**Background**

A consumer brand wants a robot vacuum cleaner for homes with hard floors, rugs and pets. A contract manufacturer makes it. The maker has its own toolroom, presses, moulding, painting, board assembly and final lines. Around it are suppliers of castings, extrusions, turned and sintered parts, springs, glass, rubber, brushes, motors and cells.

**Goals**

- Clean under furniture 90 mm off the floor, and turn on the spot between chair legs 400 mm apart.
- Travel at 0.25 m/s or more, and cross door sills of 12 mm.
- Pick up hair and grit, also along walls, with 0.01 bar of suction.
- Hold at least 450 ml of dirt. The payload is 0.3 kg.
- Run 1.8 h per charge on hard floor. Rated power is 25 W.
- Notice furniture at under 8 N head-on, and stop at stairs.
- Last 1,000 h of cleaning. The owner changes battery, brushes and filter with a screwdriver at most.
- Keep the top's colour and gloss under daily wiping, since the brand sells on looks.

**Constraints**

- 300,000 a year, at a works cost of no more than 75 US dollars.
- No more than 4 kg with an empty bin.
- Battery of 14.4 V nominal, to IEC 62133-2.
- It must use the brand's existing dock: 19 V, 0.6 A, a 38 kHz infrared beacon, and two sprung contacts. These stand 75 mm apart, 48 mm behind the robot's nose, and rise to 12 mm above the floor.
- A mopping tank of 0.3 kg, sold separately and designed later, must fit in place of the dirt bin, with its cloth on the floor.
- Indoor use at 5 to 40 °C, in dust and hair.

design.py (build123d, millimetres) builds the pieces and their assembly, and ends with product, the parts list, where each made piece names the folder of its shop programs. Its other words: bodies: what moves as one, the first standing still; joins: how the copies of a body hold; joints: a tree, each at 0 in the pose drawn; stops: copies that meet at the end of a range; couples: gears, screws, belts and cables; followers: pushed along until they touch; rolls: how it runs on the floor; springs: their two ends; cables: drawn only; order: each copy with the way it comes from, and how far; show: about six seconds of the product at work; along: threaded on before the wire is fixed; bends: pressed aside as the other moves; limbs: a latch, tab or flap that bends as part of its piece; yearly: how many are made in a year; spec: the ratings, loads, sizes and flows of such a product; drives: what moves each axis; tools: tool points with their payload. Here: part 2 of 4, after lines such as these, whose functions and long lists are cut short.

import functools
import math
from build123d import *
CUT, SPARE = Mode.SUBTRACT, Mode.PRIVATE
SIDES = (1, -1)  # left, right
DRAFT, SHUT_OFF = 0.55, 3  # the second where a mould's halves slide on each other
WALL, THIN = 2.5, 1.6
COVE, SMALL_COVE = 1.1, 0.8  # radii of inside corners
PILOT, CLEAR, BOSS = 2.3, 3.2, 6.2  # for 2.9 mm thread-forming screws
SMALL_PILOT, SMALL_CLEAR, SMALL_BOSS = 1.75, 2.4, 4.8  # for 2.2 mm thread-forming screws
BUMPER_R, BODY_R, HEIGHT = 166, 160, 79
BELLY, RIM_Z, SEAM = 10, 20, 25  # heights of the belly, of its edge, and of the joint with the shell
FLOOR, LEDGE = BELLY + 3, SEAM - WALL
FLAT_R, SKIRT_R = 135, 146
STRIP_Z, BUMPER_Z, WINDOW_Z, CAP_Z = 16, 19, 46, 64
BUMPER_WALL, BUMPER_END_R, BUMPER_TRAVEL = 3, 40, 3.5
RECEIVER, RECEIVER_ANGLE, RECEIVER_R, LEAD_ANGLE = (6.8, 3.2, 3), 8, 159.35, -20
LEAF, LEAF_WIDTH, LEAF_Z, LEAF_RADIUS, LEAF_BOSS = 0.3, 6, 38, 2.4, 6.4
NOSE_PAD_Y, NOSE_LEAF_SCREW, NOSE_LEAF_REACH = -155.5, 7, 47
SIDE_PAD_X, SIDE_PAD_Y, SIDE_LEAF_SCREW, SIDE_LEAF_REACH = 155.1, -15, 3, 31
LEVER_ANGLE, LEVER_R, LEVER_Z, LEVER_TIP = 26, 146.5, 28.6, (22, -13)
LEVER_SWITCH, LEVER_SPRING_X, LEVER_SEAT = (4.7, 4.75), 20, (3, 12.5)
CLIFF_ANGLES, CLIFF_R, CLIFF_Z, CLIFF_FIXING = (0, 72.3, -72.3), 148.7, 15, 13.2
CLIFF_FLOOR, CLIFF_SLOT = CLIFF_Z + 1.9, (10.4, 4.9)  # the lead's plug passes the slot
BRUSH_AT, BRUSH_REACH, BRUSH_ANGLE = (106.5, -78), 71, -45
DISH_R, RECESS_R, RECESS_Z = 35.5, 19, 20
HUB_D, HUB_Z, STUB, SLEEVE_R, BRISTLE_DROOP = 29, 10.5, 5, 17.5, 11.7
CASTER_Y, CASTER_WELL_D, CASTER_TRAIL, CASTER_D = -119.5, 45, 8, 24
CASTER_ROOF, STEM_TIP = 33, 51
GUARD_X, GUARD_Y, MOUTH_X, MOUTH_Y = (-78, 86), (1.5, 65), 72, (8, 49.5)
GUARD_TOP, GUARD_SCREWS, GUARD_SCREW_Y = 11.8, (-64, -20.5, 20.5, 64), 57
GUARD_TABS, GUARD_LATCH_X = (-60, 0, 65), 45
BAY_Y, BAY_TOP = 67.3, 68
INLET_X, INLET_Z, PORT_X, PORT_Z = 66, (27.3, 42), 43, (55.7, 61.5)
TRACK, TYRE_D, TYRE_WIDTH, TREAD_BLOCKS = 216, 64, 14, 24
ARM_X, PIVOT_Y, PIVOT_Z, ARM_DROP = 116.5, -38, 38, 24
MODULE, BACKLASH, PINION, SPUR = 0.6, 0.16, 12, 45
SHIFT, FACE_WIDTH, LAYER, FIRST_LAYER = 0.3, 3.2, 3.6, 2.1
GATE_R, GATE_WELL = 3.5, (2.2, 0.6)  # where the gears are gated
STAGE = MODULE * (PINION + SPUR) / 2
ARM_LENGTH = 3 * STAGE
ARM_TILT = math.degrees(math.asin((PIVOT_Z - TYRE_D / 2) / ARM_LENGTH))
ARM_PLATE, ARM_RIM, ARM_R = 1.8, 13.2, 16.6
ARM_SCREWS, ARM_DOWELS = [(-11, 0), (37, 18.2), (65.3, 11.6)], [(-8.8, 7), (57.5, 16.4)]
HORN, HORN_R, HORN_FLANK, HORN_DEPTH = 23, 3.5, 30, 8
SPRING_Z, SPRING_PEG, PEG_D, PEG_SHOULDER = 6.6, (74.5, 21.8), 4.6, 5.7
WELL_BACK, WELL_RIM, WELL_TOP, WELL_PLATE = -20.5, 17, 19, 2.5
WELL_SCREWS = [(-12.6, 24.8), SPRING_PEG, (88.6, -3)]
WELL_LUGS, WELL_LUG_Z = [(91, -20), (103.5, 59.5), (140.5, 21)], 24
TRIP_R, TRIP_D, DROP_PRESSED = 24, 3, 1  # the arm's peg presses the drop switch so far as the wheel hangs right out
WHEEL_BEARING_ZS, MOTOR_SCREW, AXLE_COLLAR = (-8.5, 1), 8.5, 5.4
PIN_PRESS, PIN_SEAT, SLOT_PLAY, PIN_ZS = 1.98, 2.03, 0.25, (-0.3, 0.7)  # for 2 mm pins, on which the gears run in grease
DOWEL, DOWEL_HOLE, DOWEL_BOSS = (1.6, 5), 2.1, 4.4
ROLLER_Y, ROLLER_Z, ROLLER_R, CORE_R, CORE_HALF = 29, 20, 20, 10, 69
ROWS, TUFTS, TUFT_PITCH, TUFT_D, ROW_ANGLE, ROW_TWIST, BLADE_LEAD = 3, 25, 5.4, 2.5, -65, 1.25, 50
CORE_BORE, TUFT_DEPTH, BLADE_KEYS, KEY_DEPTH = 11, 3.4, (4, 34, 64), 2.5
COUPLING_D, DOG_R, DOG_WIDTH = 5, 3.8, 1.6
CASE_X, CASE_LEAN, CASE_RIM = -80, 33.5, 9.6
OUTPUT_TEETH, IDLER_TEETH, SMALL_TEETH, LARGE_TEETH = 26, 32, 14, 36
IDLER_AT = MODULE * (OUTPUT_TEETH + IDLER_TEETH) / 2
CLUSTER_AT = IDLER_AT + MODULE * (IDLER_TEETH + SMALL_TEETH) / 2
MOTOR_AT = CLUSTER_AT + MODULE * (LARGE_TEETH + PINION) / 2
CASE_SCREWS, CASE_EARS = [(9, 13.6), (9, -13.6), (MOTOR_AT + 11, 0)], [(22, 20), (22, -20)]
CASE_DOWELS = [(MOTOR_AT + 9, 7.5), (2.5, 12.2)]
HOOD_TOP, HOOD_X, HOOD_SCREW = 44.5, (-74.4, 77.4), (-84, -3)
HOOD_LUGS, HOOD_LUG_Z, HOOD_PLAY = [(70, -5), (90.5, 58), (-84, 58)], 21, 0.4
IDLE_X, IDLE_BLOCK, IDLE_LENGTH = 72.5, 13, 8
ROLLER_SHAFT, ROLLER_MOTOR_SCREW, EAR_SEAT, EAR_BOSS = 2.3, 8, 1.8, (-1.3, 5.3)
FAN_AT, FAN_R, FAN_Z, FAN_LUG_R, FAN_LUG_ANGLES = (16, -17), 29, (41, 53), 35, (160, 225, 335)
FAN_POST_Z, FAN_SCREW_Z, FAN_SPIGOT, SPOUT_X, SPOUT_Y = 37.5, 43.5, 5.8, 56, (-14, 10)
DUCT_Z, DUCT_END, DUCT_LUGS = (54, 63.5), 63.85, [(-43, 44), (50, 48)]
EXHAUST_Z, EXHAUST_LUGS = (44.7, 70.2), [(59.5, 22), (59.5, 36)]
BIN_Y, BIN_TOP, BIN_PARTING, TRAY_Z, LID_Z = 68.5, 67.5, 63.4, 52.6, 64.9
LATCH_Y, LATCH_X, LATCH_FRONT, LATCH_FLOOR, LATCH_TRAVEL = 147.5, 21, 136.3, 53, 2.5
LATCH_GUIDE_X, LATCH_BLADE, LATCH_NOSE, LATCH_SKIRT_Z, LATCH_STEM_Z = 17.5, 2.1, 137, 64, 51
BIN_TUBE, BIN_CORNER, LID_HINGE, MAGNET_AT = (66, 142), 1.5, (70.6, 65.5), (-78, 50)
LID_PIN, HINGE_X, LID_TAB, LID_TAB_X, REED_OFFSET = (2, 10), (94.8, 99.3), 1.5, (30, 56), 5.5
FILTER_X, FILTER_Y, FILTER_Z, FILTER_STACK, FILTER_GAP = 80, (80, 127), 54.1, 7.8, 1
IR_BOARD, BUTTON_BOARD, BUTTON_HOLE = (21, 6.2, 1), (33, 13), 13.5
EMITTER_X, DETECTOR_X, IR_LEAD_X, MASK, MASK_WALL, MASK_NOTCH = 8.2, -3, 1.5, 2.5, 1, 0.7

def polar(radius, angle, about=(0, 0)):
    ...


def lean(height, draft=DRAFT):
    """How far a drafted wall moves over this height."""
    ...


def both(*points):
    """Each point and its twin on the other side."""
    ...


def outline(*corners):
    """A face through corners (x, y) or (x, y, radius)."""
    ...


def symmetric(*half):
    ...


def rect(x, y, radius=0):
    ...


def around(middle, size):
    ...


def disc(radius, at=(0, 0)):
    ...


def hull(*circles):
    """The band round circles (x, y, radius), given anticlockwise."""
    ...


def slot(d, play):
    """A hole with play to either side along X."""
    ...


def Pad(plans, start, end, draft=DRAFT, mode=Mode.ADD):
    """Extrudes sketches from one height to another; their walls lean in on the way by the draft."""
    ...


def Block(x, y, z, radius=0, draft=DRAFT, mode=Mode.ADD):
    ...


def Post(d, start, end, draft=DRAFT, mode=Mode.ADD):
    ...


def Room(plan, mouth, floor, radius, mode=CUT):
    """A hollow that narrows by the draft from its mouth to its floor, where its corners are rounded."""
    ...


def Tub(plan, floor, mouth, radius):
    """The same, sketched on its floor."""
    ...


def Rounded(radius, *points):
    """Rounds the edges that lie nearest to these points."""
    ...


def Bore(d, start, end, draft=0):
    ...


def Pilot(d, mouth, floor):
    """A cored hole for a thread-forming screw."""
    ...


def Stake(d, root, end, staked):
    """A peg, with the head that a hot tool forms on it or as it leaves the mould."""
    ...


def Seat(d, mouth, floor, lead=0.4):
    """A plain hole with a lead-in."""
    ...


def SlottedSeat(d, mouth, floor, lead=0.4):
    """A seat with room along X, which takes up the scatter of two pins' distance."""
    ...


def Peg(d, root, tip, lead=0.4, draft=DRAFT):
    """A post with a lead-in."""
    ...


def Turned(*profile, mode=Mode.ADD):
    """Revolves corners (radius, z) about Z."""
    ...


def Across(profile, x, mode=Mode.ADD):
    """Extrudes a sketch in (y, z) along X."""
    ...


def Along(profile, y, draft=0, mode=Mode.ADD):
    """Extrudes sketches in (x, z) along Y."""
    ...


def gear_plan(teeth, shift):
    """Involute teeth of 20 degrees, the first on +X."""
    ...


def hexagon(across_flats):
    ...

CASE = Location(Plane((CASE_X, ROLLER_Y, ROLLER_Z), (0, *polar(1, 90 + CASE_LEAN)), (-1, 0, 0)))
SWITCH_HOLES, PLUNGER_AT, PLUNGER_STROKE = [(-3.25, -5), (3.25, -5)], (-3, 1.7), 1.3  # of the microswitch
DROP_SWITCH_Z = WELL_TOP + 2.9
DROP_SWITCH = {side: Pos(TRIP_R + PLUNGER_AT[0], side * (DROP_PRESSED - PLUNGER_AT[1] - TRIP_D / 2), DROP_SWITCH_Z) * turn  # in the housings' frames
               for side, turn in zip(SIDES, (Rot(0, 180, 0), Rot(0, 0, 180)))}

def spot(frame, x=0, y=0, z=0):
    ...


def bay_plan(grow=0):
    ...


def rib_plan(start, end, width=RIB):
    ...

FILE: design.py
def leaf_path(nose):
    """Corners (along, out) of a leaf's rear face: the screwed root, an arm to the bumper, and a tip turned back."""
    inside = BUMPER_R - BUMPER_WALL + lean(LEAF_Z - LEAF_WIDTH / 2 - BUMPER_Z) - LEAF
    if nose:
        root, reach, out = NOSE_LEAF_SCREW + 5, NOSE_LEAF_REACH, math.sqrt(inside ** 2 - NOSE_LEAF_REACH ** 2) + NOSE_PAD_Y
    else:
        root, reach, out = SIDE_LEAF_SCREW + 4, SIDE_LEAF_REACH, math.sqrt(inside ** 2 - (SIDE_LEAF_REACH - SIDE_PAD_Y) ** 2) - SIDE_PAD_X
    arm = [(root, 0), (reach, out + 0.1), polar(4, -32, (reach, out + 0.1))]
    return [(-u, v) for u, v in arm[::-1]] + arm if nose else [(-root, 0), *arm]


def make_leaf(nose):
    path = [Vector(*corner) for corner in leaf_path(nose)]
    ways = [(b - a).normalized() for a, b in zip(path, path[1:])]
    rear, front = [], []
    for point, before, after in zip(path, ways[:1] + ways, ways + ways[-1:]):
        turn, normal = before.cross(after).Z, Vector(0, 0, 1).cross(before + after) / (1 + before.dot(after))
        radii = (0, 0) if abs(turn) < 1e-9 else (LEAF_RADIUS, LEAF_RADIUS + LEAF) if turn < 0 else (LEAF_RADIUS + LEAF, LEAF_RADIUS)
        rear.append((point.X, point.Y, radii[0]))
        front.append((point.X + LEAF * normal.X, point.Y + LEAF * normal.Y, radii[1]))
    with BuildPart() as leaf:
        Along(outline(*rear, *front[::-1]), around(0, LEAF_WIDTH))
        fillet(leaf.edges().filter_by(GeomType.LINE).filter_by(lambda edge: abs(edge.length - LEAF) < 1e-4), 1)
        with Locations(*both((NOSE_LEAF_SCREW if nose else SIDE_LEAF_SCREW, 0))):
            Bore(SMALL_CLEAR, -1, 1)
    return leaf.part


def make_nose_leaf():
    return make_leaf(True)


def make_side_leaf():
    return make_leaf(False)


def make_bump_lever():
    x, seat = LEVER_SPRING_X, LEVER_SEAT[0]
    with BuildPart() as lever:
        arm = outline((0, -2), (x, -2), (x + 2.5, 0), (x + 2.5, seat), (x - 2.5, seat), (x - 4, 1.5), (10.7, 1.5), (9.2, 3), (0, 3))
        Pad(disc(4.2) + arm + hull((x, -0.5, 2.8), (*LEVER_TIP, 2)), -1.75, 1.75, 0)
        Block(around(x, 2.2), (seat, seat + 2.5), (-1.1, 1.1), 0, 0)
        Bore(4.7, -2, 2)
    return lever.part


def make_cliff_housing():
    with BuildPart() as housing:
        Pad(outline((-16.8, 4.3), (-16.8, -4.3, 4), (16.8, -4.3, 4), (16.8, 4.3)), LEDGE, CLIFF_Z)
        Block(around(0, IR_BOARD[0] + 0.2), around(0, IR_BOARD[1] + 0.1), (CLIFF_FLOOR, LEDGE + 1), 0, -DRAFT, CUT)
        Block((-6, 12), (-2.6, 2.6), (CLIFF_Z - 1, CLIFF_Z + 0.7), 2.5, 0, CUT)
        with Locations((EMITTER_X + 0.4, 0), (DETECTOR_X, 0)):
            Turned((0, CLIFF_Z + 0.1), (1.4, CLIFF_Z + 0.1, 1.2), (2.1, CLIFF_Z + 0.8), (0, CLIFF_Z + 0.8))  # lenses
        with Locations((CLIFF_FIXING, 0)):
            Pilot(SMALL_PILOT, LEDGE, CLIFF_Z + 1.2)
        with Locations((-CLIFF_FIXING, 0)):
            Post(2, LEDGE - 1, SEAM - 0.3, 2)
        Pad([rect((-15.6, -11.8), (s * 1.5, s * 2.6)) for s in SIDES], LEDGE + 1, CLIFF_Z + 1.5, 0.5, CUT)
    return housing.part


def make_sensor_mask():
    """Opaque, between an infrared board and its window: a cell and an aperture each for emitter and detector"""
    length, width, _ = IR_BOARD
    with BuildPart() as mask:
        Block(around(0, length), around(0, width), (0, MASK), 0, 0)
        Pad([rect((s * 0.6, s * (length / 2 - MASK_WALL)), around(0, width - 2 * MASK_WALL)) for s in SIDES], 0, MASK - MASK_WALL, 0, CUT)
        Block(around(IR_LEAD_X, 1.6), around(0, width + 1), (0, MASK_NOTCH), 0, 0, CUT)  # over the lead's solder joints
        Pad([disc(1.2, (EMITTER_X, 0)), rect(around(DETECTOR_X, 3.4), around(0, 3.9), 0.3)], 0, MASK, 0, CUT)
    return mask.part


def make_receiver_hood():
    """Opaque; it shades the half of a dock receiver that is nearer the nose, so that the two overlap only straight ahead"""
    length, width, height = RECEIVER
    with BuildPart() as hood:
        Block(around(0, length + 2.2), around(0, width + 2.2), (0, height + MASK_WALL), 0.5)
        Block(around(0, length + 0.1), around(0, width + 0.1), (0, height), 0, 0, CUT)
        Block((-0.5, length / 2 - 0.2), around(0, width - 0.6), (0, height + MASK_WALL), 0.3, 0, CUT)
        Block((-2.4, 2.4), around(0, 2 * width), (0, height - 0.9), 0, 0, CUT)  # for the leads
    return hood.part


# ---------------------------------------------------------------- wheel modules

def handed(part, side):
    """The right module is the left one's mirror image."""
    return part if side > 0 else part.mirror(Plane.XZ)


def arm_outline(inset=0):
    nose, body = ARM_R - 2 - inset, ARM_R - inset
    return hull((0, 0, nose), (STAGE, 0, body), (ARM_LENGTH, 0, body), (STAGE, 0, body))


def horn_plan(inset=0):
    """Upright when the arm is on its upper stop."""
    root, r = 12, HORN_R - inset
    return hull((0, root, r), (lean(HORN - root, HORN_FLANK), root, r), (0, HORN, r)).moved(Rot(0, 0, ARM_TILT))


def DowelHoles(places, rim_z, floor):
    """Bosses that lead a gearbox's cover"""
    with Locations(*places):
        Post(DOWEL_BOSS, 0, rim_z)
        Pilot(DOWEL_HOLE, rim_z, floor)


def Dowels(places, rim_z):
    """They enter loosely, and lead the cover onto the gears' pins, which locate it"""
    with Locations(*places):
        Peg(DOWEL[0], rim_z, rim_z - DOWEL[1])


def make_gear_arm(side):
    sleeve_end = WELL_BACK - 0.5
    with BuildPart() as arm:
        Pad(arm_outline(), 0, ARM_RIM)
        # boxed horn, which meets both stops; its peg ends just under the housing's cover, so that the spring's hook can't leave it
        Pad(horn_plan(), 0, 3)
        Pad(horn_plan() - disc(13.4), 0, -HORN_DEPTH)
        Pad(horn_plan(2) - disc(14.6), 0, -HORN_DEPTH - 1, -DRAFT, CUT)
        with Locations(polar(HORN, 90 + ARM_TILT)):
            Post(PEG_SHOULDER, 3, SPRING_Z - 1, 1)
            Peg(PEG_D, SPRING_Z - 1, WELL_RIM - 0.4)
            Bore(2.2, 0, SPRING_Z + 4, DRAFT)
        Tub(arm_outline(1.9), ARM_PLATE, ARM_RIM + 1, SMALL_COVE)
        Pad([disc(SMALL_BOSS / 2 + 0.1, at) for at in ARM_SCREWS], 0, ARM_RIM)
        Block((2.5 - ARM_R, ARM_SCREWS[0][0]), (-2, 2), (0, ARM_RIM))
        with Locations(*ARM_SCREWS):
            Pilot(SMALL_PILOT, ARM_RIM, ARM_PLATE)
        DowelHoles(ARM_DOWELS, ARM_RIM, ARM_PLATE)
        # sleeve round the motor, which is also the arm's trunnion
        Turned((12.3, 0), (14.45, 0), (14.2, WELL_BACK + WELL_PLATE + 0.2), (13.82, WELL_BACK + WELL_PLATE + 0.2), (13.78, sleeve_end + 0.3), (13.5, sleeve_end), (12.52, sleeve_end))
        Bore(6.5, -1, ARM_PLATE + 1)
        with Locations((0, MOTOR_SCREW), (0, -MOTOR_SCREW)):
            Bore(CLEAR, -1, ARM_PLATE + 1)
        with Locations((STAGE, 0)):
            Post(4, 0, PIN_ZS[0] - 0.8, 0)
            Seat(PIN_PRESS, ARM_PLATE, PIN_ZS[0], 0.2)
        with Locations((2 * STAGE, 0)):
            Post(4.4, 1, FIRST_LAYER + LAYER - 0.15, 0)
            Seat(PIN_PRESS, FIRST_LAYER + LAYER - 0.15, PIN_ZS[1], 0.2)
        outer, inner = WHEEL_BEARING_ZS
        with Locations((ARM_LENGTH, 0)):
            Turned((0, outer), (6.3, outer), (6.5, 0), (6.4, inner + 4), (0, inner + 4))
            Turned((0, outer - 1), (4.8, outer - 1), (4.8, outer), (4.49, outer + 0.3), (4.49, outer + 4), (3.8, outer + 4), (3.7, inner),
                   (4.49, inner), (4.49, inner + 3.7), (4.8, inner + 4), (4.8, inner + 5), (0, inner + 5), mode=CUT)
        Rounded(SMALL_COVE, (-12.3, 0, 0), *[(ARM_LENGTH - 6.5, 0, z) for z in (0, ARM_PLATE)])  # roots of sleeve and bearing boss
    return handed(arm.part, side)


def make_arm_cover(side):
    top = ARM_RIM + THIN
    with BuildPart() as cover:
        Pad(arm_outline(lean(ARM_RIM)) + [disc(SMALL_BOSS / 2, at) for at in ARM_SCREWS] + disc(2.1, ARM_DOWELS[1]), ARM_RIM, top, 0)
        Turned((0, top), (5.6, top), (5.6, WELL_RIM - 0.2), (4, WELL_RIM - 0.2), (4, WELL_RIM + 2), (3.6, WELL_RIM + 2.4), (0, WELL_RIM + 2.4))
        Bore(5, ARM_RIM - 1, WELL_RIM + 1, 1)
        # the second pin stands deep in the arm, and its slot lies square to the teeth's load
        for k, mouth, seat in ((1, FIRST_LAYER + 2 * LAYER - 0.25, Seat), (2, FIRST_LAYER + 2 * LAYER + FACE_WIDTH + 0.15, SlottedSeat)):
            with Locations((k * STAGE, 0)):
                Post(4.4, top - 1, mouth, 1)
                Post(4.4, top, top + 1, 1)
                seat(PIN_SEAT, mouth, top)
        Dowels(ARM_DOWELS, ARM_RIM)
        with Locations(polar(TRIP_R, ARM_DROP + ARM_TILT)):
            Peg(TRIP_D + 2 * lean(DROP_SWITCH_Z - top), top, DROP_SWITCH_Z + 2)
        Pad([disc(SMALL_CLEAR / 2, at) for at in ARM_SCREWS], 0, top + 1, 0, CUT)
    return handed(cover.part, side)


def well_outline(inset=0, low=-30):
    return outline((inset - 17.8, low), (inset - 17.8, 30 - inset, 8 - inset), (81.6 - 0.85 * inset, 30 - inset, 7 - inset), (87.7 - inset, -7, 20 - inset), (87.7 - inset, low))


def well_lug(k):
    """A mounting hole of the wheel housing, as (X, Z) in its frame."""
    return WELL_LUGS[k][1] - PIVOT_Y, WELL_LUGS[k][0] - ARM_X


LUG_Y = (WELL_LUG_Z - PIVOT_Z, WELL_LUG_Z - PIVOT_Z + WALL)


def make_wheel_housing(side):
    inside = WELL_BACK + WELL_PLATE
    (front_x, front_z), (rear_x, rear_z) = well_lug(0), well_lug(1)
    with BuildPart() as housing:
        clear_of_floor = outline((-25, -12.5), (-15, -12.5), (-8, -19), (0, -24.8), (95, -24.8), (95, 40), (-25, 40))
        wall_screws = [at for at in WELL_SCREWS if at != SPRING_PEG]
        ears = [disc(3.4, at) for at in wall_screws] + [rect((80, rear_x + 4.4), (LUG_Y[0] - 0.05, LUG_Y[1] + 0.05))]
        Pad((well_outline() & clear_of_floor) + ears, WELL_BACK, inside, 0)
        Pad((well_outline(0.05) - well_outline(2.4, -35)) & outline((-25, -12.4), (40, -12.4), (40, -21), (95, -21), (95, 40), (-25, 40)), inside, WELL_RIM)
        Pad([disc(3.35, at) for at in wall_screws], inside, WELL_RIM)
        # the spring is hooked on the third boss, before the cover closes it
        (x, y), drawn = SPRING_PEG, lean(-inside)
        Pad([rib_plan(SPRING_PEG, end, 2) for end in ((x + 7, y), (x, y + 6.5))], inside, 2.8)
        with Locations(SPRING_PEG):
            Post(PEG_SHOULDER + 2 * lean(SPRING_Z - 1 - inside), inside, SPRING_Z - 1)
            Peg(PEG_D, SPRING_Z - 1, WELL_RIM, 0.3)
        # the horn's stops: the upper one bears the robot and what stands on it, end on
        face = drawn - HORN_R - 0.03
        Pad(outline((-16.5, HORN - 3), (face, HORN - 3), (face, HORN + 0.5), (face - 0.6, 28.6), (face - 3, 28.6), (face - 2.6, HORN), (-12.6, HORN), (-16.5, HORN + 2.5)), inside, 2.8)
        x, y = polar(HORN_R + 1.53, HORN_FLANK - ARM_DROP, polar(HORN, 90 - ARM_DROP))
        Pad(hull((x, y, 1.5 + drawn), (x + 6, 28.2, 1.5)), inside, 2.8)
        Block((87, rear_x + 4.4), (LUG_Y[0] - 0.03, LUG_Y[1] + 0.03), (inside, rear_z + 4.5))
        Block(around(front_x, 9), (LUG_Y[0] - 0.03, LUG_Y[1] + 0.03), (WELL_BACK, front_z - 4.5))
        Along([disc(CLEAR / 2, well_lug(k)) for k in (0, 1)], (LUG_Y[0] - 1, LUG_Y[1] + 1), mode=CUT)
        Turned((0, WELL_BACK - 1), (13.93, WELL_BACK - 1), (13.93, inside - 0.3), (14.1, inside), (14.1, inside + 0.1), (0, inside + 0.1), mode=CUT)
        for at in WELL_SCREWS:
            d, cored = (3.4, SPRING_Z - 3) if at == SPRING_PEG else (3.8, WELL_RIM - 6)
            with Locations(at):
                Bore(d, WELL_BACK - 1, cored, DRAFT)
                Pilot(SMALL_PILOT, WELL_RIM, cored - 1)
    return handed(housing.part, side)


def make_housing_cover(side, staked=True):
    top, (lug_x, lug_z) = WELL_TOP, well_lug(2)
    with BuildPart() as cover:
        clear_of_floor = outline((-25, -12.4), (18, -12.4), (24, -20.5), (95, -20.5), (95, 40), (-25, 40))
        Pad((well_outline(0.4) & clear_of_floor) + [disc(3, at) for at in WELL_SCREWS], WELL_RIM, top, 0)
        Block(around(lug_x, 9), (LUG_Y[0] - 0.03, LUG_Y[1] + 0.03), (top, lug_z + 4.5))
        Along(disc(CLEAR / 2, well_lug(2)), (LUG_Y[0] - 1, LUG_Y[1] + 1), mode=CUT)
        Block((-9, lug_x - 5), around(15.5, THIN), (top, top + 5))  # stiffening rib; it ends short of the screwdriver's way
        with Locations(SPRING_PEG):  # a sleeve locates the cover and keeps the spring's hook down
            Post(PEG_D + 3, WELL_RIM, SPRING_Z + 3.9)
            Turned((0, SPRING_Z), (PEG_D / 2 + 0.5, SPRING_Z + 3.9), (PEG_D / 2 + 0.1, SPRING_Z + 4.3), (PEG_D / 2, WELL_RIM), (0, WELL_RIM), mode=CUT)
        with Locations(*[spot(DROP_SWITCH[1], *hole)[:2] for hole in SWITCH_HOLES]):
            Stake(1.9, top, DROP_SWITCH_Z + 2.9, staked)
        Seat(8.25, WELL_RIM, top + 1, 0.3)
        Pad([disc(SMALL_CLEAR / 2, at) for at in WELL_SCREWS], WELL_RIM - 1, top + 1, 0, CUT)
        Pad(hull(*[(*polar(TRIP_R + 0.25, angle), TRIP_D / 2 + 0.75) for angle in (0, ARM_DROP)]), WELL_RIM - 1, top + 1, 0, CUT)  # way of the arm's peg
    return handed(cover.part, side)


def make_pinion(shaft=2):
    with BuildPart() as pinion:
        Pad(gear_plan(PINION, SHIFT), 0, FACE_WIDTH + 0.2, 0)
        Bore(shaft - 0.06, -1, FACE_WIDTH + 1)
    return pinion.part


def make_roller_pinion():
    return make_pinion(ROLLER_SHAFT)


def GateWell(face, way):
    """It sinks the gate's vestige below a gear's face."""
    with Locations((GATE_R, 0)):
        Bore(GATE_WELL[0], face, face + way * GATE_WELL[1], 10)


def make_cluster(large=SPUR, small=PINION, shift=SHIFT):
    with BuildPart() as cluster:
        Pad(gear_plan(large, -SHIFT), 0, FACE_WIDTH, 0)
        Pad(gear_plan(small, shift), FACE_WIDTH, LAYER + FACE_WIDTH, 0)
        Pad(disc(MODULE * (large / 2 - 4.5)) - disc(MODULE * (small / 2 + 2)), FACE_WIDTH - 1.2, FACE_WIDTH + 1, 0, CUT)
        Bore(2.1, -1, 2 * LAYER)
        GateWell(0, 1)
    return cluster.part


def make_first_gear():
    return make_cluster()


def make_second_gear():
    return make_cluster()


def make_axle_gear():
    with BuildPart() as gear:
        Pad(gear_plan(SPUR, -SHIFT), 0, FACE_WIDTH + 0.3, 0)
        Pad(disc(MODULE * (SPUR / 2 - 4.5)) - disc(4.8), FACE_WIDTH - 1, FACE_WIDTH + 1, 0, CUT)
        Pad(hexagon(4.45), -1, FACE_WIDTH + 1, 0, CUT)
        Pad(hexagon(4.85), 0, 0.4, 26.6, CUT)  # lead-in
    return gear.part


WHEEL_FACE = TRACK / 2 - TYRE_WIDTH / 2 - ARM_X  # the tyre's inboard side in the arm's frame
AXLE_NECK, AXLE_HEX = WHEEL_BEARING_ZS[1] + 4, (FIRST_LAYER + 2 * LAYER, ARM_RIM - 0.4)  # the gear is pressed down to the collar between these
AXLE_SHOULDER, AXLE_TIP = WHEEL_BEARING_ZS[0] + 0.45, WHEEL_FACE


def make_axle():
    with BuildPart() as axle:
        Turned((0, AXLE_TIP), (1.5, AXLE_TIP), (1.8, AXLE_TIP + 0.5), (1.8, AXLE_SHOULDER - 0.4), (2, AXLE_SHOULDER), (2, AXLE_NECK), (0, AXLE_NECK))
        Post(AXLE_COLLAR, AXLE_NECK, AXLE_HEX[0], 0)
        Pad(hexagon(4.5), *AXLE_HEX, 0)
    return axle.part


RIM_R, TYRE_MIDDLE = 26.5, WHEEL_FACE + TYRE_WIDTH / 2


def make_wheel():
    back, front, hub = WHEEL_FACE - 1.2, WHEEL_FACE + TYRE_WIDTH, WHEEL_BEARING_ZS[0]
    with BuildPart() as wheel:
        Turned((0, back), (RIM_R + 2.5, back), (RIM_R + 2.5, WHEEL_FACE), (RIM_R + 0.1, WHEEL_FACE, SMALL_COVE), (RIM_R - 0.05, front - 0.4), (RIM_R - 0.5, front),
               (RIM_R - 2.2, front), (RIM_R - 2.4, back + 2.4, COVE), (4.1, back + 2.4, COVE), (4, hub - 0.7), (2.75, hub - 0.7), (2.75, hub), (0, hub))
        with PolarLocations(0, 6):
            Block((3, RIM_R - 1), (-0.8, 0.8), (back + 1, hub - 1))
        with PolarLocations(RIM_R, 6, 30):  # keys of the tyre
            Block((-1, 1.2), (-0.8, 0.8), (WHEEL_FACE, front - 2))
        Bore(3.545, WHEEL_FACE - 0.2, hub + 1)
    return wheel.part


def make_tyre():
    """Moulded onto the wheel's rim and keys, up to its flange."""
    tread, carcass, half, wheel = TYRE_D / 2, TYRE_D / 2 - 2, TYRE_WIDTH / 2, make_wheel()
    with BuildPart() as tyre:
        Turned((RIM_R - 0.5, -half), (carcass, -half, 0.6), (carcass, -1), (tread - 0.7, -0.8), (tread - 0.7, 0.8), (carcass, 1), (carcass, half, 0.6), (RIM_R - 0.5, half))
        block = outline((carcass - 1, -2.7), (tread + 1, -1.7), (tread + 1, 1.7), (carcass - 1, 2.7)) & disc(tread)
        for way, start in ((1, 0), (-1, 180 / TREAD_BLOCKS)):
            with PolarLocations(0, TREAD_BLOCKS, start):
                Pad(block, 0, way * (half - 0.6), 0)
        with Locations((0, 0, -TYRE_MIDDLE)):
            add(wheel, mode=CUT)
    return tyre.part


SPRING_ENDS = [Vector(0, HORN, SPRING_Z), Vector(*SPRING_PEG, SPRING_Z)]
HOOK_WIRE = 1

HOOK_REACH = (PEG_D + HOOK_WIRE) / 2  # from a peg's axis to the end of the spring
WHEEL_SPRING = {"wire": HOOK_WIRE, "outer": 7, "active_coils": 50, "free_length": 61, "fitted_length": round((SPRING_ENDS[1] - SPRING_ENDS[0]).length + 2 * HOOK_REACH, 2)}
LATCH_SPRING = {"wire": 0.5, "outer": 6.5, "active_coils": 9, "free_length": 32, "fitted_length": HEIGHT - 2.3 - LATCH_FLOOR}
LEVER_SPRING = {"wire": 0.3, "outer": 3.8, "active_coils": 10, "free_length": 13, "fitted_length": LEVER_SEAT[1] - LEVER_SEAT[0]}


def make_spring(sizes):
    with BuildPart() as spring:
        Pad(disc(sizes["outer"] / 2) - disc(sizes["outer"] / 2 - sizes["wire"]), 0, sizes["fitted_length"], 0)
    return spring.part


def make_wheel_spring():
    r, length = (WHEEL_SPRING["outer"] - HOOK_WIRE) / 2, WHEEL_SPRING["fitted_length"]
    with BuildPart() as spring:
        Pad(disc(r + HOOK_WIRE / 2) - disc(r - HOOK_WIRE / 2), 2 * r - 0.3, length - 2 * r + 0.3, 0)
        for z, root in ((r, 2 * r), (length - r, length - 2 * r)):
            hook = disc(r + HOOK_WIRE / 2, (0, z)) + rect((-r, r), around(root, HOOK_WIRE)) - disc(r - HOOK_WIRE / 2, (0, z))
            Along(hook & rect((-2 * r, 2 * r), (0, length)), around(0, HOOK_WIRE))
    return spring.part


def make_latch_spring():
    return make_spring(LATCH_SPRING)


def make_lever_spring():
    return make_spring(LEVER_SPRING)


# ---------------------------------------------------------------- caster and side brushes

CUP_RIM, CUP_POCKET, CASTER_AXLE = 27.8, 26, 2.5
STEM_SEAT, STEM_COLLAR = (24.5, 30.9), 1.5  # the cup bears on the collar, which stays clear of the roof


def make_caster_cup():
    r, axle_z = CASTER_WELL_D / 2 - 2, CASTER_D / 2

    def pocket(grow):
        return (rect(around(0, 26.6 + 2 * grow), (-10, 30)) & disc(24 + grow, (0, 17.6))) + rect(around(0, 26.6 + 2 * grow), (5, 30))

    with BuildPart() as cup:
        Turned((0, 4.5), (r - 0.25, 4.5, 12), (r, CUP_RIM), (0, CUP_RIM))
        Room(pocket(0), 4, CUP_POCKET, SMALL_COVE)
        hollow = Turned((0, 6.3), (r - 2, 6.3, 10.2), (r - 1.75, CUP_RIM + 1), (0, CUP_RIM + 1), mode=SPARE)
        add(hollow - Pad(pocket(1.7) + rect((-22, 22), (4.5, 30)), 4, CUP_RIM + 2, mode=SPARE), mode=CUT)
        with Locations(*both((16.4, 8))):
            Bore(2.6, CUP_RIM, axle_z + 3, DRAFT)
        Turned((0, CUP_RIM - 1), (4.6, CUP_RIM - 1), (4.5, STEM_SEAT[1]), (0, STEM_SEAT[1]))
        Post(8.4, CUP_POCKET, STEM_SEAT[0])
        Rounded(SMALL_COVE, (-4.6, 0, CUP_RIM))
        Seat(4.94, STEM_SEAT[1], STEM_SEAT[0], 0.3)
        Block((-14.5, 14.5), around(CASTER_TRAIL, CASTER_AXLE + 0.6), (4, axle_z + 0.2), mode=CUT)
        Across(disc(CASTER_AXLE / 2 - 0.02, (CASTER_TRAIL, axle_z)), (-25, 25), CUT)
    return cup.part


STEM_GROOVE, GROOVE_D, RING_WIRE = (STEM_TIP - 3.2, STEM_TIP - 2.5), 4, 0.5


def make_caster_stem():
    (foot, collar), (low, high) = STEM_SEAT, STEM_GROOVE
    with BuildPart() as stem:
        Turned((0, foot), (2.2, foot), (2.5, foot + 0.4), (2.5, low), (GROOVE_D / 2, low), (GROOVE_D / 2, high), (2.5, high),
               (2.5, STEM_TIP - 1), (2.1, STEM_TIP - 0.5), (0.5, STEM_TIP), (0, STEM_TIP))
        Post(7, collar, collar + STEM_COLLAR, 0)
    return stem.part


def make_caster_roller():
    r, half = CASTER_D / 2, 10.5
    with BuildPart() as roller:
        with BuildSketch(Plane.XZ):
            with BuildLine():
                crown = ThreePointArc((r - 2.2, -half), (r, 0), (r - 2.2, half))
                lower = [(r - 3.6, -half), (r - 3.7, -1), (3.3, -1), (3.15, -half - 2.3), (CASTER_AXLE / 2 + 0.18, -half - 2.3)]
                Polyline(crown @ 0, *lower, (CASTER_AXLE / 2 + 0.05, 0), *[(x, -z) for x, z in lower[::-1]], crown @ 1)
            make_face()
        revolve(axis=Axis.Z)
    return roller.part


BRISTLE_ROOT = ((10.5, SLEEVE_R), 4.6, 3)  # from and to, width, height
BARB_Z, BARB_CREST = (12.1, 13.4), 12.6


def FingerSlits(mode=CUT):
    """They leave two walls of the hub's socket hanging from its mouth, as spring fingers."""
    across = [(s * (STUB / 2 - 0.3), s * (STUB / 2 + 1.9)) for s in SIDES]
    slits = Pad([rect((s * 1.4, s * 2.3), y) for s in SIDES for y in across], HUB_Z - 1, RECESS_Z - 1.8, mode=SPARE)
    tips = Pad([rect((-2.3, 2.3), y) for y in across], HUB_Z - 1, BARB_Z[0] - 0.3, mode=SPARE)
    return BasePartObject(Compound((slits + tips).solids()), mode=mode)


def make_brush_hub():
    r, top, socket = HUB_D / 2, RECESS_Z - 2, STUB / 2 + 0.01
    span, width, height = BRISTLE_ROOT
    with BuildPart() as hub:
        Turned((0, HUB_Z - 0.2), (6, HUB_Z - 0.2), (6.4, 8.3), (11, 8.3, 2), (r, HUB_Z), (r - 0.1, top), (r - 1.5, top), (r - 1.6, HUB_Z + 1.2), (0, HUB_Z + 1.2))
        with PolarLocations(0, 3):
            Block((span[0] - 1.4, span[1]), around(0, width + 3.8), (HUB_Z, HUB_Z + height + 1.4))
            Across(outline((-4.2, HUB_Z), (-4, 8.6, 1.5), (4, 8.6, 1.5), (4.2, HUB_Z)), (span[0] + 1.5, span[1]))
            Block((span[0], span[1] + 1), around(0, width), (HUB_Z, HUB_Z + height), 0, 0, CUT)
        Block(around(0, 2 * socket + 2.6), around(0, 2 * socket + 2.6), (HUB_Z, RECESS_Z - 0.5), 0.8)
        Block((-socket, socket), (-socket, socket), (HUB_Z - 1, RECESS_Z), 0, -DRAFT, CUT)
        FingerSlits()
        for s in SIDES:  # barbs that click into the stub; they hold at 35 degrees
            Across(outline((s * (socket + 0.3), BARB_Z[0] - 0.1), (s * (socket + 0.06), BARB_Z[0] - 0.1), (s * (socket - 0.36), BARB_CREST), (s * (socket + 0.3), BARB_Z[1] + 1)), (-1.3, 1.3))
    return hub.part


def make_bristles():
    """A bundle of nylon filaments, fused at its root; X runs outward from the brush's axis."""
    span, width, height = BRISTLE_ROOT
    length = (BRUSH_REACH - span[1]) / math.cos(math.radians(BRISTLE_DROOP))

    def fan(strands, spread):
        corners = [(-1.5, -width / 2 + 0.2)]
        for k in range(strands):
            a, b = (2 * (k + f) / strands - 1 for f in (0.12, 0.88))
            corners += [(length - 0.5 * (k % 2), a * spread), (length - 0.5 * (k % 2), b * spread)]
            corners += [(length * 0.35, (2 * (k + 1) / strands - 1) * (0.65 * (width / 2 - 0.2) + 0.35 * spread))] if k < strands - 1 else []
        return outline(*corners, (-1.5, width / 2 - 0.2))

    with BuildPart() as bundle:
        Block(span, around(0, width), (HUB_Z, HUB_Z + height), 0, 0)
        with Locations(Pos(span[1], 0, HUB_Z + height / 2) * Rot(0, BRISTLE_DROOP, 0)):
            Pad(fan(8, 5.6), -0.1, 0.9, 0)
            Pad(fan(7, 4.9), -0.9, 0.1, 0)
    return bundle.part


# ---------------------------------------------------------------- roller, hood, guard and roller drive

def row_angle(x):
    return ROW_ANGLE + ROW_TWIST * abs(x)


def tuft_places():
    """Frames on the roller's axis whose Z runs out along each tuft."""
    xs = [TUFT_PITCH * (k - (TUFTS - 1) / 2) for k in range(TUFTS)]
    return [Pos(x, 0, 0) * Rot(180 + row_angle(x) + 360 * row / ROWS, 0, 0) for row in range(ROWS) for x in xs]


def key_places(turn):
    """Frames on the roller's axis whose Z runs out along the keys of a blade that lies at this angle."""
    return [Pos(x, 0, 0) * Rot(turn + ROW_TWIST * abs(x) - BLADE_TWIST / 2 - 90, 0, 0) for x, in both(*zip(BLADE_KEYS))]


def core_holes():
    """Blind holes for the tufts and for the blades' keys: frame and depth."""
    return [(place, TUFT_DEPTH) for place in tuft_places()] + [(place, KEY_DEPTH) for turn in BLADE_TURNS for place in key_places(turn)]


def Drilled(depth, out, mode=Mode.ADD):
    """A blind hole in the core, with the drill's point."""
    r, floor = TUFT_D / 2, CORE_R - depth
    return Turned((0, floor - lean(r, 31)), (r, floor), (r, CORE_R + out), (0, CORE_R + out), mode=mode)


def core_bore(side):
    """It tapers from each end to a web between two tufts."""
    r, web = CORE_BORE / 2, side * TUFT_PITCH / 2 + 1.2
    return Turned((0, web), (r - 0.7, web), (r, CORE_HALF), (0, CORE_HALF), mode=SPARE).moved(Rot(0, side * 90, 0))


def core_blank():
    with BuildPart() as core:
        Across(disc(CORE_R), (-CORE_HALF, CORE_HALF))
        add([core_bore(side) for side in SIDES], mode=CUT)
    return core.part


def make_roller_core():
    with BuildPart() as core:
        add(core_blank())
        add([Drilled(depth, 1, SPARE).moved(place) for place, depth in core_holes()], mode=CUT)
    return core.part


def make_tuft():
    """It just meets the floor, as the bristles do when they are bent on it; their free length is 1 mm more"""
    r, floor = TUFT_D / 2 + 0.04, CORE_R - TUFT_DEPTH + 0.1
    with BuildPart() as tuft:
        Turned((0, floor - lean(r, 31)), (r, floor), (r, CORE_R + 0.1), (2.5, ROLLER_R - 0.2), (0, ROLLER_R - 0.02))
    return tuft.part


BLADE_HALF = CORE_HALF - 2
BLADE_TWIST = ROW_TWIST * BLADE_HALF
BLADE_TURNS = [ROW_ANGLE + BLADE_LEAD + BLADE_TWIST / 2 - 90 + 360 * row / ROWS for row in range(ROWS)]


def twisted(section, half):
    """Sweeps a sketch in (y, z) from the middle to both ends of the roller; it lies level halfway."""
    start = section.moved(Rot(0, 0, -BLADE_TWIST / 2)).moved(Location(Plane.YZ))
    left = Solid.extrude_linear_with_rotation(start, (0, 0, 0), (half, 0, 0), ROW_TWIST * half)
    return [left, left.mirror(Plane.YZ)]


def make_roller_blade():
    """Moulded onto the core, with a wide foot and with keys in the core's blind holes."""
    tip, foot = ROLLER_R - 2, [(CORE_R + 1.6, 0.75), (CORE_R + 0.6, 2.6), (CORE_R - 0.6, 2.6)]
    section = outline(*[(u, -v) for u, v in foot[::-1]], (tip, -0.55), (tip, 0.55), *foot)
    with BuildPart() as blade:
        add(twisted(section, BLADE_HALF))
        Across(disc(CORE_R), (-CORE_HALF, CORE_HALF), CUT)
        with Locations(*key_places(0)):
            Drilled(KEY_DEPTH, 0.3)
    return blade.part


def EndCap():
    """Flange and plug; Z points away from the core."""
    r = CORE_BORE / 2
    Turned((0, 2), (12, 2, 0.5), (12, 0), (r + 0.02, 0), (r - 0.03, -4.6), (r - 0.4, -5), (r - 1.2, -5), (r - 1.3, 0), (0, 0))


def make_drive_cap():
    with BuildPart() as cap:
        EndCap()
        # a round pilot carries the roller and four dogs drive it
        Peg(COUPLING_D, 2, 7)
        half = DOG_WIDTH / 2
        dog = Across(symmetric((half, 2), (half - 0.05, 6.2), (0.25, 6.9)), around(0, 2 * DOG_R + 1), SPARE) & Post(2 * DOG_R, 2, 7, mode=SPARE)
        with PolarLocations(0, 2, 0, 180):
            add(dog)
        Bore(2.4, -1, 5.5, DRAFT)
    return cap.part


def make_idle_cap():
    with BuildPart() as cap:
        EndCap()
        Post(6, 0.5, -5)
        Post(5, 1, IDLE_X - CORE_HALF + 0.6)
        Bore(3.3, -5, 1.2, DRAFT)
        Bore(2.96, 0, 6)
    return cap.part


def make_idle_block():
    with BuildPart() as block:
        Block(around(0, IDLE_BLOCK), around(0, IDLE_BLOCK), (0, IDLE_LENGTH), 1.5)
        Turned((0, -1), (3.8, -1), (3.8, 0), (3.49, 0.3), (3.49, 3.6), (2.8, 3.6), (2.8, 5), (4.4, 5), (4.5, IDLE_LENGTH + 1), (0, IDLE_LENGTH + 1), mode=CUT)
        with PolarLocations(6.3, 4, 45):
            Bore(2, 0, IDLE_LENGTH - 1.5, 1)
    return block.part


def make_felt_ring():
    with BuildPart() as ring:
        Pad(disc(6.4) - disc(DOG_R + 0.1), 0, 1.5, 0)
    return ring.part


def Hood(inset=0, mode=Mode.ADD):
    """The suction chamber."""
    low, back = FLOOR - bool(inset), 70
    profile = outline((4.3 + inset, low), (4.65 + inset, HOOD_TOP - inset, 24.3 - inset), (back, HOOD_TOP - inset), (back, low))
    ends = Block((HOOD_X[0] + 0.8 * inset, HOOD_X[1] - 0.8 * inset), (0, GUARD_Y[1] - 0.35 - 0.2 * inset), (low, HOOD_TOP + 1), mode=SPARE)
    return BasePartObject(Across(profile, (-90, 90), SPARE) & ends, mode=mode)


def HoodMouth(mode=CUT):
    """It opens the chamber toward the bin, between edges that lean."""
    return Block((HOOD_X[0] + 0.7, HOOD_X[1] - 0.7), (GUARD_Y[1] - 3.5, 70), (FLOOR, HOOD_TOP - WALL), 0, SHUT_OFF, mode)


def case_ears():
    """Where the gear case is screwed to the hood, in (y, z)."""
    return [spot(CASE, *ear)[1:] for ear in CASE_EARS]


def drive_notch(grow=0):
    half, top = 4.5 + grow, ROLLER_Z + 4.5 + grow
    foot = half + lean(top - FLOOR + 1, SHUT_OFF)
    return outline((ROLLER_Y - foot, FLOOR - 1), (ROLLER_Y - half, top, half - 0.1), (ROLLER_Y + half, top, half - 0.1), (ROLLER_Y + foot, FLOOR - 1))


def IdleSeat(mode=CUT, wall=0):
    """The pocket that takes the roller's idle block."""
    start = HOOD_X[1] - 1 if wall else MOUTH_X - 1
    return Block((start, 84.8 + wall), around(ROLLER_Y, IDLE_BLOCK + 0.45 + 2 * wall), (FLOOR - (not wall), ROLLER_Z + IDLE_BLOCK / 2 + 0.1 + wall), mode=mode)


def make_roller_hood():
    with BuildPart() as hood:
        Hood()
        IdleSeat(Mode.ADD, 1.8)
        for y, z in case_ears():
            Block([HOOD_X[0] + x for x in EAR_BOSS], around(y, 7), (FLOOR, z + 3.3))
        y, z = min(case_ears())  # the front boss stands ahead of the chamber, on a web
        Block((HOOD_X[0] + 0.03, HOOD_X[0] + 3), (y, 12), (FLOOR, z + 3))
        Block((HOOD_X[0] + 0.2, HOOD_X[0] + 3.8), around(y, 4), (FLOOR - 1, z - 3), mode=CUT)
        Pad([disc(BOSS / 2, at) for at in DUCT_LUGS], HOOD_TOP - 1, DUCT_Z[0])
        Pad([disc(BOSS / 2, at) for at in EXHAUST_LUGS], HOOD_TOP - 4, DUCT_Z[0])
        # cups that sit over the bosses of the chassis
        webs = [rect(around(HOOD_LUGS[0][0], 2), (HOOD_LUGS[0][1], 5.5))] + [rect((x, HOOD_X[x > 0] - math.copysign(1, x)), around(y, 2)) for x, y in HOOD_LUGS[1:]]
        Pad(webs + [rect((HOOD_SCREW[0], HOOD_X[0] + 1), around(HOOD_SCREW[1] + 1, 2))], FLOOR, HOOD_LUG_Z - 1)
        for x, y in HOOD_LUGS:  # slotted toward the round cup, which locates the hood
            with Locations(Pos(x, y) * Rot(0, 0, math.degrees(math.atan2(y - HOOD_SCREW[1], x - HOOD_SCREW[0])))):
                Post(10, FLOOR, HOOD_LUG_Z + 2)
                Pad(slot(BOSS + 0.1, HOOD_PLAY), HOOD_LUG_Z, FLOOR - 1, -2, CUT)
                Pad(slot(CLEAR, HOOD_PLAY), HOOD_LUG_Z, HOOD_LUG_Z + 3, 0, CUT)
        with Locations(HOOD_SCREW):
            Turned((0, FLOOR), (6.7, FLOOR), (6.6, 17), (3.1, 17), (3, 23.2), (0, 23.2))
            Turned((0, FLOOR - 1), (5.2, FLOOR - 1), (5.1, FLOOR + WALL), (PILOT / 2, FLOOR + WALL), (PILOT / 2 - 0.1, 24), (0, 24), mode=CUT)
        Hood(WALL, CUT)
        HoodMouth()
        IdleSeat()
        Across(drive_notch(), (HOOD_X[0] - 4, HOOD_X[0] + 3), CUT)
        with Locations(*DUCT_LUGS, *EXHAUST_LUGS):
            Pilot(PILOT, DUCT_Z[0], HOOD_TOP - 0.5)
        Across(Compound([disc(PILOT / 2, at) for at in case_ears()]), around(HOOD_X[0], 12), CUT)
    return hood.part


def case_outline(inset=0):
    output, cluster, motor = (0, 0, 10.7 - inset), (CLUSTER_AT, 0, 13.7 - inset), (MOTOR_AT, 0, 14.5 - inset)
    return hull(output, cluster, motor, cluster)


DRIVE_SEAT, DRIVE_SEAT_Z, IDLER_PIN_Z = 15.98, (0.9, 5.5), -2


def make_gear_case(stock=0):
    seat, (floor, mouth) = DRIVE_SEAT / 2 - stock, DRIVE_SEAT_Z
    with BuildPart() as case:
        Pad(case_outline(), 0, CASE_RIM)
        Tub(case_outline(1.6), ARM_PLATE, CASE_RIM + 1, SMALL_COVE)
        Pad([disc(SMALL_BOSS / 2, at) for at in CASE_SCREWS], 0, CASE_RIM)
        Block((CASE_SCREWS[2][0], MOTOR_AT + 14), (-2, 2), (0, CASE_RIM))
        with Locations(*CASE_SCREWS):
            Pilot(SMALL_PILOT, CASE_RIM, ARM_PLATE)
        Pad([hull((x, y * 0.6, 4), (x, y, 4)) - case_outline(1) for x, y in CASE_EARS], 0, 2, 0)
        for ear, (_, z) in zip(CASE_EARS, case_ears()):
            with Locations(ear):
                Post(6.4, 0, CASE_X - HOOD_X[0] - EAR_BOSS[0] - lean(z - FLOOR))
                Bore(CLEAR, -8, 3)
                Bore(5.9, EAR_SEAT, 3)
        Post(19.6, 1, mouth, 0)
        Turned((0, -1), (7, -1), (7, floor - 0.55), (seat - 0.09, floor), (seat, floor), (seat, mouth - 0.3), (8.3, mouth), (8.3, 6), (0, 6), mode=CUT)
        DowelHoles(CASE_DOWELS, CASE_RIM, ARM_PLATE)
        with Locations((IDLER_AT, 0)):  # this pin stands deep, since its seat in the cover is a slot
            Post(4.4, 0, IDLER_PIN_Z - 1.2)
            Seat(PIN_PRESS, ARM_PLATE, IDLER_PIN_Z, 0.2)
        with Locations((CLUSTER_AT, 0)):  # the motor's face backs this one
            Seat(PIN_PRESS, ARM_PLATE, 0, 0.2)
        with Locations((MOTOR_AT, 0)):
            Bore(10.1, -1, ARM_PLATE + 1)
            with Locations((0, ROLLER_MOTOR_SCREW), (0, -ROLLER_MOTOR_SCREW)):
                Bore(2.7, -1, ARM_PLATE + 1)
    return case.part


def make_case_cover():
    top = CASE_RIM + THIN
    with BuildPart() as cover:
        Pad(case_outline(lean(CASE_RIM)) + [disc(SMALL_BOSS / 2, at) for at in CASE_SCREWS] + disc(2.1, CASE_DOWELS[1]), CASE_RIM, top, 0)
        Post(7, top, top + 2.2, 1)
        Seat(3.7, CASE_RIM, top + 1, 0.3)
        for x, seat in ((IDLER_AT, SlottedSeat), (CLUSTER_AT, Seat)):  # along the slot the idler's two mates push against each other
            with Locations((x, 0)):
                Post(4.4, top, top + 2, 1)
                seat(PIN_SEAT, CASE_RIM, top + 1)
        Dowels(CASE_DOWELS, CASE_RIM)
        Pad([disc(SMALL_CLEAR / 2, at) for at in CASE_SCREWS], CASE_RIM - 1, top + 1, 0, CUT)
    return cover.part


def make_roller_cluster():
    return make_cluster(LARGE_TEETH, SMALL_TEETH, 0.25)


def make_idler():
    with BuildPart() as idler:
        Pad(gear_plan(IDLER_TEETH, -0.25), 0, FACE_WIDTH, 0)
        GateWell(FACE_WIDTH, -1)
        Post(4.5, 0, FIRST_LAYER - OUTPUT_Z)  # a long hub spreads the load of both mates
        Bore(2.1, -OUTPUT_Z, FACE_WIDTH + 1)
    return idler.part


OUTPUT_Z, SOCKET_Z = 6.2, -7.5


def make_roller_gear():
    with BuildPart() as gear:
        Pad(gear_plan(OUTPUT_TEETH, 0.25), OUTPUT_Z, OUTPUT_Z + FACE_WIDTH, 0)
        Turned((0, SOCKET_Z), (3.85, SOCKET_Z), (3.96, 2.1), (4.01, 2.4), (4.01, 5.9), (5, 5.9), (5, OUTPUT_Z + 1), (1.8, OUTPUT_Z + 1), (1.8, CASE_RIM + 2.2), (0, CASE_RIM + 2.2))
        Bore(COUPLING_D + 0.15, SOCKET_Z, OUTPUT_Z + 1, DRAFT)
        with PolarLocations(0, 2, 0, 180):  # slots for the roller's dogs
            Block((-5, 5), around(0, DOG_WIDTH + 0.25), (SOCKET_Z, SOCKET_Z + 3.8), mode=CUT)
    return gear.part


LATCH_TOP, LATCH_FOLD, SKID_Z, GUARD_BARB, GUARD_BARB_Z = 20.4, 14, 8.2, 0.8, FLOOR + 0.55


def Tapered(shape, middle, width):
    """Adds a tab or latch of the guard with leaning sides, on which the mould shuts."""
    return BasePartObject(shape & Block(around(middle, width), (-10, 80), (BELLY, LATCH_TOP + 1), 0, SHUT_OFF, SPARE))


def make_guard():
    gap = 0.3
    x, y = (GUARD_X[0] + gap, GUARD_X[1] - gap), (GUARD_Y[0] + gap, GUARD_Y[1] - gap)
    latches, front, rear = [side * GUARD_LATCH_X for side in SIDES], GUARD_Y[0] - GUARD_BARB, GUARD_Y[1] + GUARD_BARB
    with BuildPart() as guard:
        Pad(rect(x, y, 0.5) - rect((-MOUTH_X, MOUTH_X), MOUTH_Y, 0.5) - [rect(around(u, 26), (60.1, 70)) for u in latches], BELLY, GUARD_TOP, 0)
        # skids beside the mouth, and the lip that seals on the hood
        skid = outline((y[0] + 0.5, BELLY), (y[0] + 9, SKID_Z), (y[1] - 2, SKID_Z), (y[1] - 0.5, BELLY))
        for span in ((x[0] + 0.4, -75.5), (77.5, 79.5), (x[1] - 2.4, x[1] - 0.4)):
            Across(skid, span)
        Pad(rect(HOOD_X, (4.3, MOUTH_Y[1])) - rect((HOOD_X[0] + 2, HOOD_X[1] - 2), (6.3, 60)), GUARD_TOP, FLOOR - 0.03, 0)
        for u in GUARD_TABS:
            tab = outline((y[0] - 0.14, BELLY), (y[0] - 0.2, FLOOR + 0.1), (front, FLOOR + 0.1), (front, FLOOR + 0.5), (y[0] + 0.2, FLOOR + 2.4),
                          (y[0] + 1.4, FLOOR + 2.4), (y[0] + 1.5, BELLY))
            Tapered(Across(tab, x, SPARE), u, 8)
            Pad([rect(around(u + k * 1.2, 1), (y[0] + 0.6, MOUTH_Y[0] - 0.6)) for k in (-3, -1, 1, 3)], BELLY, BELLY - 0.6, 5)
        # cradle and end stop of the roller's idle block, tongue under the drive socket
        Block((IDLE_X + 1, IDLE_X + IDLE_LENGTH - 1), around(ROLLER_Y, 8), (GUARD_TOP, ROLLER_Z - IDLE_BLOCK / 2 - 0.1), draft=0)
        Block((IDLE_X + IDLE_LENGTH + 0.15, IDLE_X + IDLE_LENGTH + 2), around(ROLLER_Y, 10), (GUARD_TOP, ROLLER_Z - 2))
        Block((HOOD_X[0] + 0.1, HOOD_X[0] + 1.9), around(ROLLER_Y, 8.6), (GUARD_TOP, ROLLER_Z - 4.8))
        # latches: a folded spring with a barb, and a finger tab
        for u in latches:
            Tapered(Block(x, (58.8, y[1] - 0.2), (BELLY, LATCH_TOP), mode=SPARE), u, LATCH_FOLD)
            Block(around(u, 23.4), (63, BAY_Y + 0.3), (BELLY - 0.3, BELLY - 2), draft=1)
            Block(around(u, 23.4), (63, y[1] - 0.2), (BELLY, BELLY - 1), draft=1)
            Block(around(u, 25), (60.1, 63.3), (BELLY - 3, LATCH_TOP - 1.2), mode=CUT)
            barb = outline((64, BELLY), (y[1] + 0.15, BELLY), (y[1] + 0.2, GUARD_BARB_Z), (rear, GUARD_BARB_Z), (rear, GUARD_BARB_Z + 0.4), (64, GUARD_BARB_Z + 3.4))
            Tapered(Across(barb, x, SPARE), u, 10)
            Block(around(u, 10.6), (y[1] - 0.25, rear + 0.2), (BELLY - 3, BELLY), 0, 1, CUT)
        with Locations(*[(u, GUARD_SCREW_Y) for u in GUARD_SCREWS]):
            Post(SMALL_BOSS, GUARD_TOP, 16)
            Pilot(SMALL_PILOT, BELLY, 17)
    return guard.part


CLAMP_Z, STRIP_HALF = 7.4, 74


def make_strip_clamp():
    with BuildPart() as clamp:
        Block((-STRIP_HALF - 1.3, STRIP_HALF + 3), (51.2, 60.6), (BELLY, CLAMP_Z), 0.5, 3)
        Across(outline((50, BELLY + 1), (50, BELLY - 0.8), (52.5, BELLY - 0.8), (52.5, BELLY - 1.5), (53.7, BELLY - 1.5), (53.7, BELLY + 1)), around(0, 2 * STRIP_HALF + 0.1), CUT)
        with Locations(*[(u, GUARD_SCREW_Y) for u in GUARD_SCREWS]):
            Bore(4.5, CLAMP_Z - 1, CLAMP_Z + 1.5)
            Bore(SMALL_CLEAR, CLAMP_Z, BELLY + 1)
    return clamp.part


def make_pickup_strip():
    """Strip brush: a folded back, and filaments that slope forward to the floor."""
    strands, length = 50, 13.6
    pitch = 2 * STRIP_HALF / strands
    with BuildPart() as strip:
        Across(outline((53.65, BELLY), (49.3, BELLY), (48.9, 8.6), (49.9, 7.6), (51, 7.9), (51, BELLY - 0.8), (52.55, BELLY - 0.8),
                       (52.55, BELLY - 1.45), (53.65, BELLY - 1.45)), (-STRIP_HALF, STRIP_HALF))
        tips = [(pitch * (k + f) - STRIP_HALF, v) for k in range(strands) for f, v in ((0.05, -1.5), (0.2, -length), (0.85, -length))]
        with Locations(Pos(0, 49.7, 8.6) * Rot(37, 0, 0)):
            Pad(outline((0.1 - STRIP_HALF, 0), *tips, (STRIP_HALF - 0.1, 0)), -0.5, 0.5, 0)
    return strip.part


# ---------------------------------------------------------------- air

def duct_plan(inset=0, end=DUCT_END):
    """From the port in the bulkhead to the eye of the blower."""
    x, y = FAN_AT
    return hull((x, y, 22 - inset), (PORT_X - 3.2, 58, 5 - inset), (3.2 - PORT_X, 58, 5 - inset)) + rect(around(0, 2 * (PORT_X + 1.8 - inset) + 0.02), (58, end))


def make_suction_duct():
    low, high = DUCT_Z
    with BuildPart() as duct:
        Pad(duct_plan(), low, high)
        Pad([hull((x, y, 4), (x * 0.7, y, 4)) - duct_plan(1) for x, y in DUCT_LUGS], low, low + 2, 0)
        throat = [(PORT_X - 3.2, y, 5 - THIN) for y in (58, 70)]
        Tub(hull((*FAN_AT, 22 - THIN), *throat, *[(-x, y, r) for x, y, r in throat[::-1]]), low + THIN, high + 1, SMALL_COVE)
        Pad([disc(13, FAN_AT), *[disc(CLEAR / 2, at) for at in DUCT_LUGS]], low - 1, low + 3, 0, CUT)
    return duct.part


def make_suction_lid():
    high = DUCT_Z[1]
    with BuildPart() as lid:
        Pad(duct_plan(0.1), high, high + THIN + 0.4, 2)
        Pad(duct_plan(THIN, 62) - duct_plan(THIN + 1, 66), high, high - 1, 0)
    return lid.part


def exhaust_plan(inset=0):
    """From the blower's spout, behind the left wheel, to the vent; a room runs out at both ends."""
    t, past = inset, 6 * bool(inset)
    plan = outline((SPOUT_X + 0.05 - past, SPOUT_Y[0] + t), (93 - t, SPOUT_Y[0] + t, 16 - t), (93 - t, 48.2 + t, 3 + t), (160, 48.2 + t), (160, 96 - 1.15 * t),
                   (104, 64.3 - t, 10 + t), (66 + t, 64.3 - t, 22 - t), (66 + t, SPOUT_Y[1] - t, 4 + t), (SPOUT_X + 0.05 - past, SPOUT_Y[1] - t))
    return plan & disc(BODY_R - WALL - 0.6 + past)


def make_exhaust_duct():
    low, high = EXHAUST_Z
    with BuildPart() as duct:
        Pad(exhaust_plan(), low, high)
        with Locations(*EXHAUST_LUGS):  # cups that sit over the bosses of the hood
            Post(10, low, DUCT_Z[0] + 2)
            Block((0, 7.5), (-1, 1), (low, DUCT_Z[0] + 1.5))
            Turned((0, low - 1), (3.5, low - 1), (3.15, DUCT_Z[0]), (CLEAR / 2, DUCT_Z[0]), (CLEAR / 2, high), (0, high), mode=CUT)
        Tub(exhaust_plan(THIN), low + THIN, high + 1, SMALL_COVE)
    return duct.part


def make_exhaust_lid():
    high = EXHAUST_Z[1]
    with BuildPart() as lid:
        Pad(exhaust_plan() & disc(BODY_R - WALL - 0.9), high, high + THIN, 0)
        Pad((exhaust_plan(THIN - 0.2) - exhaust_plan(THIN + 0.8)) & rect((SPOUT_X + 3, 130), (-20, 90)), high, high - 1, 0)
    return lid.part


def gasket_plans():
    """Die-cut pieces, flat: (sketch, thickness)."""
    inlet, port = ((2 * x, z[1] - z[0]) for x, z in ((INLET_X, INLET_Z), (PORT_X, PORT_Z)))
    frames = [rect(around(0, w + 7), around(0, h + 7), 4) - rect(around(0, w), around(0, h), 2) for w, h in (inlet, port)]
    return {"Inlet gasket": (frames[0], 2.2), "Port gasket": (frames[1], 2), "Fan gasket": (disc(19) - disc(13), 1.5),
            "Battery pad": (rect((-24, 24), (-14, 14), 3), 2.5), "Inlet flap": (rect(around(0, inlet[0] + 4), around(0, inlet[1] + 6), 2), 0.5),
            "Filter foam": (rect(around(0, 2 * FILTER_X - 0.4), around(0, FILTER_Y[1] - FILTER_Y[0] - 0.4), 2), 1.5)}


def make_die_cut(name):
    plan, thickness = gasket_plans()[name]
    with BuildPart() as sheet:
        Pad(plan, 0, thickness, 0)
    return sheet.part


# ---------------------------------------------------------------- bin

def bin_plan(inset=0):
    """Inside the wall its four corners are rounded"""
    plan = (bay_plan(-0.5 - inset) & disc(BODY_R - inset - 0.1) & rect((-130, 130), (BIN_Y + inset, 170))).face()
    corners = plan.vertices().sort_by(Axis.Y)[:2] + plan.vertices().sort_by(lambda corner: abs(corner.X))[-2:]
    return plan.fillet_2d(BIN_CORNER, corners) if inset else plan


def latch_well(grow=0):
    return rect(around(0, 2 * (LATCH_X + grow)), (LATCH_FRONT - grow, 175), 4 + grow)


def finger_recess(grow=0):
    plan = (symmetric((29.5 + grow, 128), (42 + grow, 160)) - disc(FLAT_R + 1 - grow)).face()
    return plan.fillet_2d(3 + grow, plan.vertices().sort_by(Axis.Y)[:2])


def behind_wall(plan, inset=0):
    """What lies of a recess inside the bin's back wall, with round corners there."""
    plan = (plan & disc(BODY_R - WALL - inset)).face()
    return plan.fillet_2d(BIN_CORNER, plan.vertices().sort_by(Axis.Y)[-2:])


def latch_guides():
    """A pair of ribs on each side of the button's well."""
    return [rect((s * LATCH_GUIDE_X, s * (LATCH_X + 0.5)), (LATCH_Y + way * LATCH_BLADE / 2, LATCH_Y + way * (LATCH_BLADE / 2 + 1.8))) for s in SIDES for way in SIDES]


def lid_tabs(play=0):
    """Where the lid reaches out through the brim, over a gap for the fingertips."""
    return [rect((s * (LID_TAB_X[0] - play), s * (LID_TAB_X[1] + play)), (140, 170)) & disc(BODY_R - 0.1 + play) for s in SIDES]
